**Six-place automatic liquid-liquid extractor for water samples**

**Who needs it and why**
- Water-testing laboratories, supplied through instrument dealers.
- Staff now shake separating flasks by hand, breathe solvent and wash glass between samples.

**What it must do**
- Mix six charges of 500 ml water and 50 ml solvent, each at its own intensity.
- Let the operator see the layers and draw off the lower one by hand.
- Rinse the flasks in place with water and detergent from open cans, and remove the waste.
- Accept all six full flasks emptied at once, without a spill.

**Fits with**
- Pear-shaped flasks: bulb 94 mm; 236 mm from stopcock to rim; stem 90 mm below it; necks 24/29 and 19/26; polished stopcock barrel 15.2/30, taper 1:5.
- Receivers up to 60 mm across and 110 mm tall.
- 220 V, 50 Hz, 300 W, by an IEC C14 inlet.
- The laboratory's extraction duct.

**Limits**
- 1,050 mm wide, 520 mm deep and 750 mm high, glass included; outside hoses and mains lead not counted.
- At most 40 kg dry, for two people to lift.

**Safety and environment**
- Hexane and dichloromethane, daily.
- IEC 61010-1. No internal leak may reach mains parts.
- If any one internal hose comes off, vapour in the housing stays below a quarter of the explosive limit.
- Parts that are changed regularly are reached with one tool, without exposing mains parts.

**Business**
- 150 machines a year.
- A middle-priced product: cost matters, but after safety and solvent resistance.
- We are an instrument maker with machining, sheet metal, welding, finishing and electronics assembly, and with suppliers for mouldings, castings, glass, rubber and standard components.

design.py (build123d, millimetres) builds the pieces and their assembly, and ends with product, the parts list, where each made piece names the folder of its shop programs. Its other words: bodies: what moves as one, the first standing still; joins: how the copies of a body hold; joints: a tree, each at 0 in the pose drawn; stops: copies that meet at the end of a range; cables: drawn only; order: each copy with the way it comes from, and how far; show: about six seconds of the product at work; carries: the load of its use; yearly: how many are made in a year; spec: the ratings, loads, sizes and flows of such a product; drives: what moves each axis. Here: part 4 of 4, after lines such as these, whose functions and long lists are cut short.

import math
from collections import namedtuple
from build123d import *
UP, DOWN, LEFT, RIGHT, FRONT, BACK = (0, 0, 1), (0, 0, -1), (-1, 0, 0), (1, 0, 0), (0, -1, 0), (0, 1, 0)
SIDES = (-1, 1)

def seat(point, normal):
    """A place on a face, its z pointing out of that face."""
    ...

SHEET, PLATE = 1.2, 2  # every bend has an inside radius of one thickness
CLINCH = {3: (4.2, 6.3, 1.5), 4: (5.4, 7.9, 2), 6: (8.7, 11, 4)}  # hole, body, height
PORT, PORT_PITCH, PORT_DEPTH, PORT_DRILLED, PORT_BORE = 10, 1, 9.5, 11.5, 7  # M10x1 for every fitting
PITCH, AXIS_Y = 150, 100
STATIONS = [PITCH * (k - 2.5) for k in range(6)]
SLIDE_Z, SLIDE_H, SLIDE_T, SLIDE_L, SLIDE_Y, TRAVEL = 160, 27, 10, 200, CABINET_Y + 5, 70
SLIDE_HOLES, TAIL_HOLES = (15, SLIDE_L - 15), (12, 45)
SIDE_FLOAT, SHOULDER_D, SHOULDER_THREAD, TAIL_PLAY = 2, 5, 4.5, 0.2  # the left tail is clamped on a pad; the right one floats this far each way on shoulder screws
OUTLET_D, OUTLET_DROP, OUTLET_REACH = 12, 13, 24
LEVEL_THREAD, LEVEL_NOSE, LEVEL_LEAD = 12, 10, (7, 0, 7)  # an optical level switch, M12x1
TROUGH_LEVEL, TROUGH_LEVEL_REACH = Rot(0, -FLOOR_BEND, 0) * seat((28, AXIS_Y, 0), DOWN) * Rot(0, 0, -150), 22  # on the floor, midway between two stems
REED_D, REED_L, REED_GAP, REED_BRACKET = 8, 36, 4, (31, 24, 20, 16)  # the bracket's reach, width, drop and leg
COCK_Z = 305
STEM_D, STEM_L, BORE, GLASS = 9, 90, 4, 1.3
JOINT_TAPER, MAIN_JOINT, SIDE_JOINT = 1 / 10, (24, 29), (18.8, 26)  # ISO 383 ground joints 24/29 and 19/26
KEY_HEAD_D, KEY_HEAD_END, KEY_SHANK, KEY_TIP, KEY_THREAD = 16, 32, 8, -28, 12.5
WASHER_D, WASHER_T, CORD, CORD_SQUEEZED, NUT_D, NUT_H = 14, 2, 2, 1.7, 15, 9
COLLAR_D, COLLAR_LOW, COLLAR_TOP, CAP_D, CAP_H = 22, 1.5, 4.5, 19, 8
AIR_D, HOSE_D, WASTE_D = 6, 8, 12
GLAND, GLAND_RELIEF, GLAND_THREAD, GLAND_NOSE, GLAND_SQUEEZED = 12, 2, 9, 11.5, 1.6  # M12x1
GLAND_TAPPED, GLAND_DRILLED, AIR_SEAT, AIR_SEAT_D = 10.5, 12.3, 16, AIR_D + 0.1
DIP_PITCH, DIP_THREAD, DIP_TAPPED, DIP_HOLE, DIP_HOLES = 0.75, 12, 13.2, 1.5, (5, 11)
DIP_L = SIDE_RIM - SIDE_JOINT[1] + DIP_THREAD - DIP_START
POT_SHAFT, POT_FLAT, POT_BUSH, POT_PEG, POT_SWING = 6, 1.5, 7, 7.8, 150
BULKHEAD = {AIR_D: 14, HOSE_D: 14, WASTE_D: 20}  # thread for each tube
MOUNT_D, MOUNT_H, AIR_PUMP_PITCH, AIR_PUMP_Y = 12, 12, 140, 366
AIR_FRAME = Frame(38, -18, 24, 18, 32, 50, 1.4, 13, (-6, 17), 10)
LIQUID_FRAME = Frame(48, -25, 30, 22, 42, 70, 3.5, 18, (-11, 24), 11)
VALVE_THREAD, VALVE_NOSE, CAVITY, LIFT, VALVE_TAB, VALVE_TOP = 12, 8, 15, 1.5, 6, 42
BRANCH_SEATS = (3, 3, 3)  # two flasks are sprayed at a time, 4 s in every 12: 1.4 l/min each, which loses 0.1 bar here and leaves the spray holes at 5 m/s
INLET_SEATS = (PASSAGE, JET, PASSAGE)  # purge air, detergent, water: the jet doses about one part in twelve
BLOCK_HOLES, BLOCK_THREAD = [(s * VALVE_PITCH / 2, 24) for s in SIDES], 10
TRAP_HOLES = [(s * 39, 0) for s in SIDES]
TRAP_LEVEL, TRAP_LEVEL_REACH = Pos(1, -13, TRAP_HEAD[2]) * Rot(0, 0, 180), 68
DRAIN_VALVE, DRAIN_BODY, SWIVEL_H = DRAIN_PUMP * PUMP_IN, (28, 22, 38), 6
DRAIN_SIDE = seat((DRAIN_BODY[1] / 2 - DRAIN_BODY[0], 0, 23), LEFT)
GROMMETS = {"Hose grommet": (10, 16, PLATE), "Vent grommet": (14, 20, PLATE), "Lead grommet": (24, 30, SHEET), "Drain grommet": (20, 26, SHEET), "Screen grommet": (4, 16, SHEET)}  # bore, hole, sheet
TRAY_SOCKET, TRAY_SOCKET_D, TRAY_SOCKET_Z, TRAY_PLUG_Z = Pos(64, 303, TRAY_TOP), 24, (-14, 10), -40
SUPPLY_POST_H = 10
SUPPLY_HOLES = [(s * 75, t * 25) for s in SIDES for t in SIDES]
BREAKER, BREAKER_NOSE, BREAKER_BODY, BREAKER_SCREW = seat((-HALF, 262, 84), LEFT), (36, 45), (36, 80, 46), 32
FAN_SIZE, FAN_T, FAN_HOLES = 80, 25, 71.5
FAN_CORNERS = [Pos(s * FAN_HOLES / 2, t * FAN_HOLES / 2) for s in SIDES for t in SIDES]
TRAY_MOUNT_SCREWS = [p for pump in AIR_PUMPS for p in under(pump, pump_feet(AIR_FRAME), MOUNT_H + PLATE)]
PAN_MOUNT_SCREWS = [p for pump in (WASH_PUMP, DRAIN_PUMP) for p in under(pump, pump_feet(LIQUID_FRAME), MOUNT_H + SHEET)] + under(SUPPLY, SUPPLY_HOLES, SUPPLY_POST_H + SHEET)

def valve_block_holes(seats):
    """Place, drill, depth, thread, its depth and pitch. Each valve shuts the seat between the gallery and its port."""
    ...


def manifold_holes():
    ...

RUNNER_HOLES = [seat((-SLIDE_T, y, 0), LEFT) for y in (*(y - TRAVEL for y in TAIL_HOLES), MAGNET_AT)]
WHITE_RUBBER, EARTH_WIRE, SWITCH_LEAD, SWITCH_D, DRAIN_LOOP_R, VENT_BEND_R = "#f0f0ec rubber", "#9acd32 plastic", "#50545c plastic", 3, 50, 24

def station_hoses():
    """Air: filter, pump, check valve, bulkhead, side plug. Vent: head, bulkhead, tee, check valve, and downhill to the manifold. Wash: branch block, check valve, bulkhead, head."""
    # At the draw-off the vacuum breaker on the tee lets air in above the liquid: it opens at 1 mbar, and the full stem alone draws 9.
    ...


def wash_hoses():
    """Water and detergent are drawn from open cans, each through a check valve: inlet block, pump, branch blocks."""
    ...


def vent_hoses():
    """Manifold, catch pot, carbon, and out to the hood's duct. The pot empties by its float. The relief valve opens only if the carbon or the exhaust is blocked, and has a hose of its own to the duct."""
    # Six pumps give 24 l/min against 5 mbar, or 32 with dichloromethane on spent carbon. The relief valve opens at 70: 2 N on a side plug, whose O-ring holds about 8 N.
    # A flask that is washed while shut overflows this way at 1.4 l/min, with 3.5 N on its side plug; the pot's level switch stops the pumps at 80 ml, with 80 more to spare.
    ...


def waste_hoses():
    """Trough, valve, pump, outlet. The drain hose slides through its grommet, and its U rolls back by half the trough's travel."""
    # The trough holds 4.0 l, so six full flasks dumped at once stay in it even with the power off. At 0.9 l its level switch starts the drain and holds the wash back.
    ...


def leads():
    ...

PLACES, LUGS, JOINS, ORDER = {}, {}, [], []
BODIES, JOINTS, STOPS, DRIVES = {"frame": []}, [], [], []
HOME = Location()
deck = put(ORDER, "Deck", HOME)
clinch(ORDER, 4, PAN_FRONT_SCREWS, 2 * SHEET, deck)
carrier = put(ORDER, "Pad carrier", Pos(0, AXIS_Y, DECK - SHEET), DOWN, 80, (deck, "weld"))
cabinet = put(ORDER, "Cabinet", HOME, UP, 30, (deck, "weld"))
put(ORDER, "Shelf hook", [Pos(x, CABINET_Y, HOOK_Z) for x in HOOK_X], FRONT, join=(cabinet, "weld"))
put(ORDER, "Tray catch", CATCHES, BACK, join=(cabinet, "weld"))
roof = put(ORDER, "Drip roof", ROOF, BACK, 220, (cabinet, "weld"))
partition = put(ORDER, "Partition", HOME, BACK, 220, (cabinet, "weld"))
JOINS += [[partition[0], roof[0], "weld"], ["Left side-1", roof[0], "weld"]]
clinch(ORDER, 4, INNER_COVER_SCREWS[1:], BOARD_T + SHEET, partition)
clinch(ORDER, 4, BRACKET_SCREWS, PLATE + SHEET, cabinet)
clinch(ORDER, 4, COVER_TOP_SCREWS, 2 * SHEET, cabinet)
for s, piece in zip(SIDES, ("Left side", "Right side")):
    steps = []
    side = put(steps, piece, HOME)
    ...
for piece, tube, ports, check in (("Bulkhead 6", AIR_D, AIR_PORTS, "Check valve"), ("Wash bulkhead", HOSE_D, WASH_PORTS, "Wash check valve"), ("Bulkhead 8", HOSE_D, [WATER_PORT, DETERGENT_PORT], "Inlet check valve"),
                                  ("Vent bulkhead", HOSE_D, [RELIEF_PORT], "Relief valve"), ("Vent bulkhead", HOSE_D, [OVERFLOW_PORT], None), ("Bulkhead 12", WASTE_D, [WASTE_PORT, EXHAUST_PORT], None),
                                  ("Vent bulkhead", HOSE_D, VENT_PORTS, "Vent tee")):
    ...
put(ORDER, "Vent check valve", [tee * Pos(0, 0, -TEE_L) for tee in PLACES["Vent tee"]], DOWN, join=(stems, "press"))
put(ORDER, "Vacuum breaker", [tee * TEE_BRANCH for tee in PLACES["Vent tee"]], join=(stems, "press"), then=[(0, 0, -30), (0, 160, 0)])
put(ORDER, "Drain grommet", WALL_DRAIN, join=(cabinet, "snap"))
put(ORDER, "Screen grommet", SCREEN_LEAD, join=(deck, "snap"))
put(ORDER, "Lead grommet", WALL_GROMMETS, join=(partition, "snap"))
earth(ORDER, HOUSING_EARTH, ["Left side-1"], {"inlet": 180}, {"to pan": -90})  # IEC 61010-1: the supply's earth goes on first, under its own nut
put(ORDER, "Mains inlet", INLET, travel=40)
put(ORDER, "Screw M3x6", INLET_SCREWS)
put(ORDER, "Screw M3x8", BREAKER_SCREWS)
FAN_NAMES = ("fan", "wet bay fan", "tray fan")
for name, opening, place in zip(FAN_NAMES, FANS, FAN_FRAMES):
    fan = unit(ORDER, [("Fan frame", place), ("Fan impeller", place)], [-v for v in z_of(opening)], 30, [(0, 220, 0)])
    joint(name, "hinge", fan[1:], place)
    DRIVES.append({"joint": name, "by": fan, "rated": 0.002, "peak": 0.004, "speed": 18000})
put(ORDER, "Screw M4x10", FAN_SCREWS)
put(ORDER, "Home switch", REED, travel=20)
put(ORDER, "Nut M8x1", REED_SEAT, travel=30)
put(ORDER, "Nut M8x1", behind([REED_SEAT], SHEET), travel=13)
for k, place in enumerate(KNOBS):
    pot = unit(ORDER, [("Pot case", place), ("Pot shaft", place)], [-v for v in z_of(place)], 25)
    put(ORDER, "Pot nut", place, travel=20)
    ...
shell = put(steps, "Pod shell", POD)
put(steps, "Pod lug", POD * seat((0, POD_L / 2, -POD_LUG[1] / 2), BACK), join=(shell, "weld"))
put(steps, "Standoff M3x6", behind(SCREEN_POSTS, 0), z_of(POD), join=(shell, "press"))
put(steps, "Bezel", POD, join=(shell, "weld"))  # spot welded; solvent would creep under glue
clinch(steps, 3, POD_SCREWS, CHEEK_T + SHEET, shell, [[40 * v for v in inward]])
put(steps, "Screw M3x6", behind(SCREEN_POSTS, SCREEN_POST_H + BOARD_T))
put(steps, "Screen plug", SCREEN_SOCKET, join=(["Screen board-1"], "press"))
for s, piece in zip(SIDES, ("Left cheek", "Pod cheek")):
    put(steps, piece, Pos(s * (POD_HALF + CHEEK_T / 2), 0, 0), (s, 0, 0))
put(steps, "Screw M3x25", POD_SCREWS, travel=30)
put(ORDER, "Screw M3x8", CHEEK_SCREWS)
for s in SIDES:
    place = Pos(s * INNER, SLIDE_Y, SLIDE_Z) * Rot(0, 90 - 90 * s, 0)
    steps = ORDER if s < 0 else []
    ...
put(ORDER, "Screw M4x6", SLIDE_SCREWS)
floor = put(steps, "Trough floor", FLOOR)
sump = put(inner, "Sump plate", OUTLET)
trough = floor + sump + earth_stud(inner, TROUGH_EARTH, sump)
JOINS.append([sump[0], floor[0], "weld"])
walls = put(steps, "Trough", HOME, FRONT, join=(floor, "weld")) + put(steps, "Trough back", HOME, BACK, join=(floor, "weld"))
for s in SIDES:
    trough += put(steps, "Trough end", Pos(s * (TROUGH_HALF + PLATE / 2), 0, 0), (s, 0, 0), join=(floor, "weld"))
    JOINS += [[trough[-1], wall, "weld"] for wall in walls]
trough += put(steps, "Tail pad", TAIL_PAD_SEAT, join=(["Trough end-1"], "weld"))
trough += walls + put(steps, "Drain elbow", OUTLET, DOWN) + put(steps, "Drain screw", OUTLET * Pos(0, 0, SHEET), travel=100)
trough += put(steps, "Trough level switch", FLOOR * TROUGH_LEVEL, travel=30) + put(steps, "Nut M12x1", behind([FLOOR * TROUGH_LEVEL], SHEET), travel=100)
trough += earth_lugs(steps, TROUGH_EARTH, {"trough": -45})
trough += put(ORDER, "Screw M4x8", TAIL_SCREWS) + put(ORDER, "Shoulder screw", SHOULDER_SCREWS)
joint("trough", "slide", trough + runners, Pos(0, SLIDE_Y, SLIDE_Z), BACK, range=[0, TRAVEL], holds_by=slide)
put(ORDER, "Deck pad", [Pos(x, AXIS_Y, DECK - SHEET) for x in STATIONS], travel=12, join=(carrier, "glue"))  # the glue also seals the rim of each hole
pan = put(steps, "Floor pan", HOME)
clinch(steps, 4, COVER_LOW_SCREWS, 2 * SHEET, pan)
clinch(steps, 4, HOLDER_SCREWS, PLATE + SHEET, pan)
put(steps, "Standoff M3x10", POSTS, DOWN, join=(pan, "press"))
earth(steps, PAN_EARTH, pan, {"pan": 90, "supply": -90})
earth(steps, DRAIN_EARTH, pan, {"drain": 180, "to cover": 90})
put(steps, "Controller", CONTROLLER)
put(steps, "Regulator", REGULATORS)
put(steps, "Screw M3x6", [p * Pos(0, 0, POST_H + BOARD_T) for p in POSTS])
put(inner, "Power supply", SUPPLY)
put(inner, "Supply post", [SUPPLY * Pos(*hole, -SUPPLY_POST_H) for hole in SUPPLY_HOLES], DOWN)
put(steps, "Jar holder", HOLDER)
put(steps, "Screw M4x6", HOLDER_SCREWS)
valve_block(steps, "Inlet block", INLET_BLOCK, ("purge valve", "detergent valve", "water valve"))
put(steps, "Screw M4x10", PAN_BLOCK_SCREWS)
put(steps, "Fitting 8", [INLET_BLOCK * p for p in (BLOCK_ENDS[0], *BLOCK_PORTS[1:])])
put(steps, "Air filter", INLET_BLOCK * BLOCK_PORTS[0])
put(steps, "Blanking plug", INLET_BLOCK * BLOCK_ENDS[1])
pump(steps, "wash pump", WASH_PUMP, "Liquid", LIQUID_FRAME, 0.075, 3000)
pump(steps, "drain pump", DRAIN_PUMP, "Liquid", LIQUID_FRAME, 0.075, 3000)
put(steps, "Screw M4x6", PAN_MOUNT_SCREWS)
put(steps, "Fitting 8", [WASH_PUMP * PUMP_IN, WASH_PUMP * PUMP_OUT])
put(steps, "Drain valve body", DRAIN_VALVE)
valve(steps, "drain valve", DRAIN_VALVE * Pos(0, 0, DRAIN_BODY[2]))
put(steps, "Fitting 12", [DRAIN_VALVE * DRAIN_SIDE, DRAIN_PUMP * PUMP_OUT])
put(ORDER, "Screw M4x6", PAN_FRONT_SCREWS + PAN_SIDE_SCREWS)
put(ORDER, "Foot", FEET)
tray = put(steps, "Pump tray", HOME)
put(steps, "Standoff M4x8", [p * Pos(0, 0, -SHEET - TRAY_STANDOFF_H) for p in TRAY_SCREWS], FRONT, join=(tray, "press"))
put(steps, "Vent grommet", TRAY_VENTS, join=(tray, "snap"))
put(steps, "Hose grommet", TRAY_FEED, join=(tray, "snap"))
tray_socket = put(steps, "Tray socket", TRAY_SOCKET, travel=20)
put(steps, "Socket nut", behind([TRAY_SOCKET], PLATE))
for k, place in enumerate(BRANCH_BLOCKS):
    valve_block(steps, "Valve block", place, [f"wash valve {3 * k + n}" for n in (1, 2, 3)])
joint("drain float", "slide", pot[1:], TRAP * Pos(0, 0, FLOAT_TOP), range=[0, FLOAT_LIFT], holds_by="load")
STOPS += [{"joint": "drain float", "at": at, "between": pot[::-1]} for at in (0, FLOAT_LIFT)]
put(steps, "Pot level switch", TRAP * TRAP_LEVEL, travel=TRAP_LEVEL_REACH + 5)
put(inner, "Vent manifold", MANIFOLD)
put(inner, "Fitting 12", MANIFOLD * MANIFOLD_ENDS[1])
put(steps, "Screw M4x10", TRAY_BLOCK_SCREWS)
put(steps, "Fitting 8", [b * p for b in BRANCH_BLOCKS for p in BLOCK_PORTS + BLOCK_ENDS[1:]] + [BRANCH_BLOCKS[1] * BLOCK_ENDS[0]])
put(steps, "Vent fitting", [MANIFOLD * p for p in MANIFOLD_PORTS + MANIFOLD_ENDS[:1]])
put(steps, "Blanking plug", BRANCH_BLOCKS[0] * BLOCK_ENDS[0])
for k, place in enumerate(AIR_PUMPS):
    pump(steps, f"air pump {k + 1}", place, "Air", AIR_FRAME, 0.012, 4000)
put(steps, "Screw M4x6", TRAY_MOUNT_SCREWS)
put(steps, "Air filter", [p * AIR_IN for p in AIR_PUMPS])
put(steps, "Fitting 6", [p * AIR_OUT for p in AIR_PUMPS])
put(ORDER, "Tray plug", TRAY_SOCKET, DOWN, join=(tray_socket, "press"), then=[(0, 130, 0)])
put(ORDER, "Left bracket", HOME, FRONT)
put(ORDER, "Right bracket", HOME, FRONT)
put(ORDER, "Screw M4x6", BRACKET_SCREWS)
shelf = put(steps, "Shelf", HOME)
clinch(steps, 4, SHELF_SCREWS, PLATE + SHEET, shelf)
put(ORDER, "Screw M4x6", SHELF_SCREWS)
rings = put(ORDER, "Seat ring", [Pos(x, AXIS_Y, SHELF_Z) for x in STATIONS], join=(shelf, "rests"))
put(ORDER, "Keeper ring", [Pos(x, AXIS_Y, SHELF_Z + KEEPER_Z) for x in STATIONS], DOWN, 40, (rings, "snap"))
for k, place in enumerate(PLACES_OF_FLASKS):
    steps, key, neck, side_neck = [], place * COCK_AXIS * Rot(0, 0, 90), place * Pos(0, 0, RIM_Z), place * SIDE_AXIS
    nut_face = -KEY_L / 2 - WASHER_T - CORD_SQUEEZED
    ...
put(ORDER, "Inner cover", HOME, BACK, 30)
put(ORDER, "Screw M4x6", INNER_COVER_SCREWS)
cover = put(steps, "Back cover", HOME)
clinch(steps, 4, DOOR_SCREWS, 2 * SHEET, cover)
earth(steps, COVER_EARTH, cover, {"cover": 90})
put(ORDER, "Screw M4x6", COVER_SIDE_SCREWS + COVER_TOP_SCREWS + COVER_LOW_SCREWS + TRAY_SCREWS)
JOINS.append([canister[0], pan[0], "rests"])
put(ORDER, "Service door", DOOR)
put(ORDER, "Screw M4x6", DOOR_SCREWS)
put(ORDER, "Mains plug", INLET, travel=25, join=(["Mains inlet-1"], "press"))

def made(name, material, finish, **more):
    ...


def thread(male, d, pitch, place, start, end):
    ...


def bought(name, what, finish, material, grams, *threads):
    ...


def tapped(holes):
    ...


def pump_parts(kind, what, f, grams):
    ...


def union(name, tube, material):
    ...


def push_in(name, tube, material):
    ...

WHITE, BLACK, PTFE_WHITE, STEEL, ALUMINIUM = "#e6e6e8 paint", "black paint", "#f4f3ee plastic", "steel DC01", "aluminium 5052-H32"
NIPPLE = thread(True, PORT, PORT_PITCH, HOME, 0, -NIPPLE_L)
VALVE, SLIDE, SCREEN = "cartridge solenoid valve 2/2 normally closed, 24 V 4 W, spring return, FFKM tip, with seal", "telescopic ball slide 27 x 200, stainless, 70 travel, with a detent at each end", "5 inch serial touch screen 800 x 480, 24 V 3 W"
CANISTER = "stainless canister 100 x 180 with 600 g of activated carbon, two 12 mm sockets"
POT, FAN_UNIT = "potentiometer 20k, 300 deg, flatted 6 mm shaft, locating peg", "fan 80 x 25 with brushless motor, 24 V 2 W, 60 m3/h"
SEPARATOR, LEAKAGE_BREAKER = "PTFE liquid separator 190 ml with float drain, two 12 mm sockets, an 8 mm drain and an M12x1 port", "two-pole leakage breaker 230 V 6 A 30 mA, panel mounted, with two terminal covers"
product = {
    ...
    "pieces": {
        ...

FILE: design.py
        **made("Knob", "acetal (POM)", "black plastic"), **made("Knob rim", "aluminium 6061-T6", "aluminium"),
        **made("Stopcock plug", "PTFE", PTFE_WHITE, threads=[thread(True, KEY_SHANK, 1, HOME, KEY_TIP, KEY_TIP + KEY_THREAD)]),
        **made("Stopcock nut", "PTFE", PTFE_WHITE, threads=[thread(False, KEY_SHANK, 1, HOME, 0, NUT_H)]),
        **made("Stopcock handle", "PTFE", PTFE_WHITE), **made("Stopcock washer", "PTFE", PTFE_WHITE),
        **made("Side plug", "PTFE", PTFE_WHITE, threads=[thread(False, GLAND, 1, HOME, COLLAR_TOP, COLLAR_TOP - GLAND_TAPPED), thread(False, AIR_D, DIP_PITCH, HOME, -SIDE_JOINT[1], DIP_TAPPED - SIDE_JOINT[1])]),
        **made("Gland cap", "PTFE", PTFE_WHITE, threads=[thread(True, GLAND, 1, HOME, -GLAND_THREAD, -GLAND_RELIEF)]),
        **made("Dip tube", "PTFE", "#e6edf2 plastic", threads=[thread(True, AIR_D, DIP_PITCH, HOME, DIP_L, DIP_L - DIP_THREAD)]),
        **made("Valve block", "PP", "#dcd8c8 plastic", threads=tapped(valve_block_holes(BRANCH_SEATS))), **made("Inlet block", "PP", "#dcd8c8 plastic", threads=tapped(valve_block_holes(INLET_SEATS))),
        **made("Vent manifold", "PTFE", PTFE_WHITE, threads=tapped(manifold_holes())),
        **made("Controller", "FR4", "green plastic"), **made("Regulator", "FR4", "green plastic"),
        **bought("Flask", "pear separatory flask 500 ml (600 to the neck), necks 24/29 and 19/26, polished barrel 15.2/30 tapered 1:5 for a PTFE plug (ASTM E911)", "clear", "glass", 160),
        **bought("Head", "glass spray head 24/29 with splash trap and two hose nipples", "clear", "glass", 40),
        **bought("Joint clip", "Keck joint clip 24", "#e6cf1e plastic", "acetal (POM)", 6),
        **bought("Bend clip", "flow bend clip for 6 mm tube", "#7c7c84 plastic", "acetal (POM)", 2),
        "O-ring": {"bought": "ORING 8x2", "material": "rubber FKM", "finish": "black rubber"},
        "Gland ring": {"bought": "ORING 6x2", "material": "rubber FKM", "finish": "black rubber"},
        "Plug ring": {"bought": "ORING 15x1.5", "material": "rubber FKM", "finish": WHITE_RUBBER},
        "Keeper ring": {"bought": "ORING 77x2.5", "material": "rubber FKM", "finish": "black rubber"},
        # 4 l/min swells a charge of 550 ml by 5%, to 4 mm under the spray bulb and 80 under the vent's splash trap; the flask holds 594 to its neck
        **pump_parts("Air", "diaphragm air pump 24 V 7 W, 4 l/min, brushed motor", AIR_FRAME, (35, 30, 15, 90, 50)),
        **pump_parts("Liquid", "self-priming diaphragm liquid pump 24 V 30 W, 3 l/min, bypass at 3 bar, PTFE-faced diaphragm, FFKM valves, brushless motor with built-in drive", LIQUID_FRAME, (75, 60, 25, 200, 130)),
        **bought("Supply post", "hexagon spacer M4 x 10, male and female", "zinc steel", "free-cutting steel 11SMnPb30", 4, thread(True, 4, 0.7, HOME, SUPPLY_POST_H, SUPPLY_POST_H + 5), thread(False, 4, 0.7, HOME, 0, 6)),
        **bought("Rubber mount", "rubber mount 12 x 12, M4 male and female", "black rubber", "rubber NR", 4, thread(True, 4, 0.7, HOME, MOUNT_H, MOUNT_H + 6), thread(False, 4, 0.7, HOME, 0, 6)),
        **bought("Valve coil", VALVE, "black plastic", "stainless steel 316", 70, thread(True, VALVE_THREAD, 1, HOME, 0, -VALVE_NOSE)),
        **bought("Valve plunger", VALVE, "stainless steel", "stainless steel 430", 8),
        **bought("Drain valve body", "PTFE angle body for a cartridge valve, swivel nipple M10x1 with face seal", PTFE_WHITE, "PTFE", 36, NIPPLE, thread(False, PORT, PORT_PITCH, DRAIN_SIDE, 0, -PORT_DEPTH),
                 thread(False, VALVE_THREAD, 1, HOME, DRAIN_BODY[2], DRAIN_BODY[2] - PORT_DEPTH)),
        # PP carries only clean air and wash water; what solvent reaches is PTFE or stainless steel
        **push_in("Fitting 6", AIR_D, "PP"), **push_in("Fitting 8", HOSE_D, "PP"), **push_in("Vent fitting", HOSE_D, "PTFE"), **push_in("Fitting 12", WASTE_D, "PTFE"),
        **bought("Blanking plug", "PTFE blanking plug M10x1, with face seal", "white plastic", "PTFE", 3, NIPPLE),
        **bought("Air filter", "intake filter and silencer M10x1", "#3a62a8 plastic", "HDPE", 3, NIPPLE),
        **union("Bulkhead 6", AIR_D, "PTFE"), **union("Bulkhead 8", HOSE_D, "PP"), **union("Wash bulkhead", HOSE_D, "PTFE"), **union("Vent bulkhead", HOSE_D, "PTFE"), **union("Bulkhead 12", WASTE_D, "PTFE"),
        **{k: v for m in set(BULKHEAD.values()) for k, v in bought(f"Bulkhead nut M{m}", f"bulkhead nut M{m}x1", "white plastic", "PP", 1, thread(False, m, 1, HOME, 0, 4)).items()},
        **bought("Check valve", "PTFE check valve, 6 mm stem and socket", PTFE_WHITE, "PTFE", 7),
        **bought("Vent check valve", "PTFE check valve, opens at 2 mbar, 8 mm stem and socket", PTFE_WHITE, "PTFE", 9),
        **bought("Vent tee", "PTFE push-in run tee, 8 mm stem and two sockets", PTFE_WHITE, "PTFE", 9),
        **bought("Vacuum breaker", "PTFE vacuum breaker with inlet filter, opens at 1 mbar, 8 mm stem", PTFE_WHITE, "PTFE", 5),
        **bought("Wash check valve", "PTFE check valve, opens at 70 mbar, 8 mm stem and socket", PTFE_WHITE, "PTFE", 9),
        **bought("Relief valve", "PTFE relief valve, opens at 70 mbar, 8 mm stem and socket", PTFE_WHITE, "PTFE", 9),
        **bought("Inlet check valve", "PP check valve, 8 mm stem and socket", "white plastic", "PP", 4),
        **bought("Catch pot", SEPARATOR, PTFE_WHITE, "PTFE", 350, *[thread(False, 4, 0.7, Pos(*h), 0, BLOCK_THREAD) for h in TRAP_HOLES], thread(False, LEVEL_THREAD, 1, TRAP_LEVEL, 0, -LEVEL_NOSE - 2)),
        **bought("Drain float", SEPARATOR, "stainless steel", "stainless steel 316", 10),
        **{k: v for name, reach, grams in (("Trough level switch", TROUGH_LEVEL_REACH, 22), ("Pot level switch", TRAP_LEVEL_REACH, 32)) for k, v in bought(
            name, f"optical level switch M12x1 x {reach}, glass prism, face seal, 5 V 10 mA, open collector", "stainless steel", "stainless steel 316", grams, thread(True, LEVEL_THREAD, 1, HOME, 0, -LEVEL_NOSE)).items()},
        **bought("Home switch", "sealed reed switch M8x1 x 36, normally open, 24 V 0.5 A", "stainless steel", "stainless steel 303", 9, thread(True, REED_D, 1, HOME, 0, REED_L)),
        **bought("Home magnet", "pot magnet 10 x 4.5 with M4 stud", "chrome", "stainless steel 430", 3, thread(True, 4, 0.7, HOME, 0, -SHOULDER_THREAD)),
        **bought("Shoulder screw", "shoulder screw 5 x 6, M4 x 4.5, hexagon socket", "stainless steel", "stainless steel 303", 2, thread(True, 4, 0.7, HOME, 0, -SHOULDER_THREAD)),
        **bought("Screen plug", "JST XHP-4 plug of the screen's lead", "white plastic", "PA6 V0", 1),
        **bought("Tray socket", "sealed panel socket M24x1, 30 poles, 3 A, keyed", "black plastic", "PA6 V0", 18, thread(True, TRAY_SOCKET_D, 1, HOME, 0, TRAY_SOCKET_Z[0])),
        **bought("Socket nut", "panel nut M24x1", "black plastic", "PA6", 1, thread(False, TRAY_SOCKET_D, 1, HOME, 0, 4)),
        **bought("Tray plug", "sealed push-pull plug, 30 poles, 3 A, keyed", "black plastic", "PA6 V0", 22),
        **bought("Drain elbow", "PTFE push-in waste elbow M12x1 for 12 mm tube, with seal", "white plastic", "PTFE", 14, thread(False, OUTLET_D, 1, HOME, 0, -7)),
        **bought("Drain screw", "flanged waste screw M12x1 with strainer", "stainless steel", "stainless steel 316", 6, thread(True, OUTLET_D, 1, HOME, 0, -7.5)),
        **bought("Carbon canister", CANISTER, "stainless steel", "stainless steel 304", 480), **bought("Carbon bed", CANISTER, "black plastic", "activated carbon", 600),
        **{k: v for name, (bore, hole, _) in GROMMETS.items() for k, v in bought(name, f"grommet {bore} x {hole}", "black rubber", "rubber EPDM", 3).items()},
        **bought("Slide rail", SLIDE, "stainless steel", "stainless steel 304", 130, *[thread(False, 4, 0.7, seat((0, y, 0), RIGHT), 0, -5) for y in SLIDE_HOLES]),
        **bought("Slide runner", SLIDE, "stainless steel", "stainless steel 304", 90, *[thread(False, 4, 0.7, p, 0, -4.9) for p in RUNNER_HOLES]),
        **bought("Screen panel", SCREEN, "#f2f6ff plastic", "glass", 85), **bought("Screen board", SCREEN, "green plastic", "FR4", 45),
        **bought("Pot case", POT, "zinc steel", "zinc", 7, thread(True, POT_BUSH, 0.75, HOME, -SHEET, 5)), **bought("Pot shaft", POT, "aluminium", "aluminium 6061-T6", 2),
        **bought("Pot nut", "panel nut M7x0.75", "zinc steel", "mild steel S235", 1, thread(False, POT_BUSH, 0.75, HOME, 0, 2)),
        **bought("Power supply", "enclosed power supply 230 V to 24 V 14.6 A 350 W", "aluminium", ALUMINIUM, 760, *[thread(False, 4, 0.7, Pos(*h), 0, 6) for h in SUPPLY_HOLES]),
        **bought("Mains inlet", "IEC C14 inlet 250 V with two-pole switch and T3.15 A fuse", "black plastic", "PA6 V0", 35),
        **bought("Mains plug", "IEC C13 plug of the mains cord, 250 V 10 A", "white plastic", "PVC", 30),
        **bought("Breaker", LEAKAGE_BREAKER, "light grey plastic", "PA6 V0", 180, *[thread(False, 3, 0.5, Pos(0, s * BREAKER_SCREW), -SHEET, -SHEET - 8) for s in SIDES]),
        **bought("Terminal cover", LEAKAGE_BREAKER, "light grey plastic", "PA6 V0", 4),
        **bought("Fan frame", FAN_UNIT, "black plastic", "PBT-GF30", 60, *[thread(False, 4, 0.7, p, -SHEET, -SHEET - FAN_T) for p in FAN_CORNERS]),
        **bought("Fan impeller", FAN_UNIT, "black plastic", "PBT-GF30", 20),
        **bought("Ring lug", "ring terminal M4", "brass", "copper", 1),
        "Lock washer": {"bought": "toothed lock washer DIN 6797 A 4.3", "material": "spring steel", "finish": "zinc steel"},
        **bought("Foot", "rubber foot 28 x 15 with M6 stud", "black rubber", "rubber NBR", 14, thread(True, 6, 1, HOME, 0, -10)),
        **{f"Screw M{size}": {"bought": f"ISO7380 M{size}", "finish": "stainless steel"} for size in ("3x6", "3x8", "3x25", "4x6", "4x8", "4x10")},
        **{f"Nut M{d}x1": {"bought": f"ISO4035 M{d}x1", "finish": "stainless steel"} for d in (REED_D, LEVEL_THREAD)},
        # Clinch nuts, screen standoffs and earth studs are of hardened stainless steel, as some are pressed into 304
        **{f"Clinch nut M{d}": {"bought": f"CLINCH M{d}", "finish": "stainless steel"} for d in CLINCH},
        "Standoff M3x6": {"bought": "STANDOFF M3x6", "finish": "stainless steel"}, "Standoff M3x10": {"bought": "STANDOFF M3x10"}, "Standoff M4x8": {"bought": "STANDOFF M4x8"}, "Guide stud": {"bought": "STUD M4x8"},
        "Earth stud": {"bought": "STUD M4x15", "finish": "stainless steel"}, "Nut M4": {"bought": "ISO4032 M4"}, "Set screw": {"bought": "ISO4026 M3x6"},
    },
    "bodies": BODIES,
    "joins": JOINS,
    "joints": JOINTS,
    "stops": STOPS,
    "drives": DRIVES,

    # Mains 220 V 1.6 A: cord, inlet with fuse and switch, leakage breaker, power supply; earth from the inlet to the housing's stud, and from there to the floor pan, and on from the pan to the supply, the trough and the back cover. The switch cuts all drives, and the valves then shut.
    # 24 V 14.6 A: power supply to the controller, 2.5 mm2; each of its sockets has a resettable fuse. 5 V and 3.3 V, 0.2 A: made on the controller for its chips.
    # Air pumps, 0.3 A each (0.9 at peak): a controller MOSFET switches each regulator; the knob's potentiometer (orange, yellow and grey wires) sets its 6 to 22 V; red and black 0.5 mm2 from a latched 5 A socket to the motor, by the tray's plug.
    # Wash and drain pumps, 1.25 A each (3.75 at peak): controller outputs with 5 V gate drivers, 10 A sockets and 1.5 A fuses; red and black 0.75 mm2 through the partition's grommet. Inlet and drain valves, 0.17 A each: likewise through the grommet.
    # Wash valves, 0.17 A each: controller outputs, by the tray's plug. Screen, 0.13 A: grey four-core lead, with the serial link. Mixing and washing take turns, so the peaks add up to 9 A at most.
    # Three fans, 0.08 A each: on the 24 V rail; they run 30 s before a motor may start. Each draws about 400 l/min, so one station's vent hose that has come off gives 0.25% of hexane, barely under a quarter of its explosive limit, and a common hose 1.5%, which is over the limit.
    # Home switch: red and black 0.5 mm2 to a controller input and its ground; it closes only with the trough forward under the stems, and the wash pump and valves are held off while it is open.
    # Level switches, 5 V 10 mA each: three-core leads to two more inputs, the pot's by the tray's plug. They conduct when dry, so a broken lead stops the wash too.
    # Wet in the trough runs the drain and holds the wash back; wet in the pot stops the wash and air pumps and sounds the buzzer.
    # The drain also runs for 30 s after each wash and before each mixing, which empties the trough below its switch.
    # The leads are tied into looms, but drawn singly
    "cables": station_hoses() + wash_hoses() + vent_hoses() + waste_hoses() + leads(),
    "order": ORDER,
    "show": [
        {"move": {f"knob {k}": 130 for k in range(1, 7)}, "seconds": 1},
        {"move": {**dict.fromkeys(FAN_NAMES, 1440), **{f"air pump {k}": 1440 for k in range(1, 7)}}, "seconds": 1, "steady": True},
        {"move": {"trough": TRAVEL}, "seconds": 1},
        {"move": {f"stopcock {k}": 90 for k in range(1, 7)}, "seconds": 1},
        {"move": {"trough": 0, "water valve": LIFT, "detergent valve": LIFT, "drain valve": LIFT}, "seconds": 0.8},
        *[{"move": {"wash pump": 360 * turn, "drain pump": 360 * turn, **{f"wash valve {k}": LIFT * ((k + 1) // 2 == turn) for k in range(1, 7)}}, "seconds": 0.25, "steady": True} for turn in (1, 2, 3)],
        {"move": {"water valve": 0, "detergent valve": 0, "purge valve": LIFT, "wash pump": 1800, "drain pump": 1800}, "seconds": 0.4, "steady": True},
        {"move": {"purge valve": 0, "drain valve": 0, **{f"{what} {k}": 0 for what in ("stopcock", "knob", "wash valve") for k in range(1, 7)}}, "seconds": 0.6},
    ],
    "carries": [{"on": ["Shelf-1"], "newtons": 70}, {"on": ["Trough-1"], "newtons": 40}],
    "spec": {
        "size": [None, 460, None],
        "grams": 32500,
        "volts": 220,
        "watts": 300,
        "flows": [{"of": "water", "bar": 0.02, "in": [STATIONS[0], AXIS_Y, COCK_Z + 15], "out": [STATIONS[0], AXIS_Y, COCK_Z - STEM_L + 3], "open": {"stopcock 1": 90}, "shut": {"stopcock 1": 0}, "bore": 3}],
    },
}
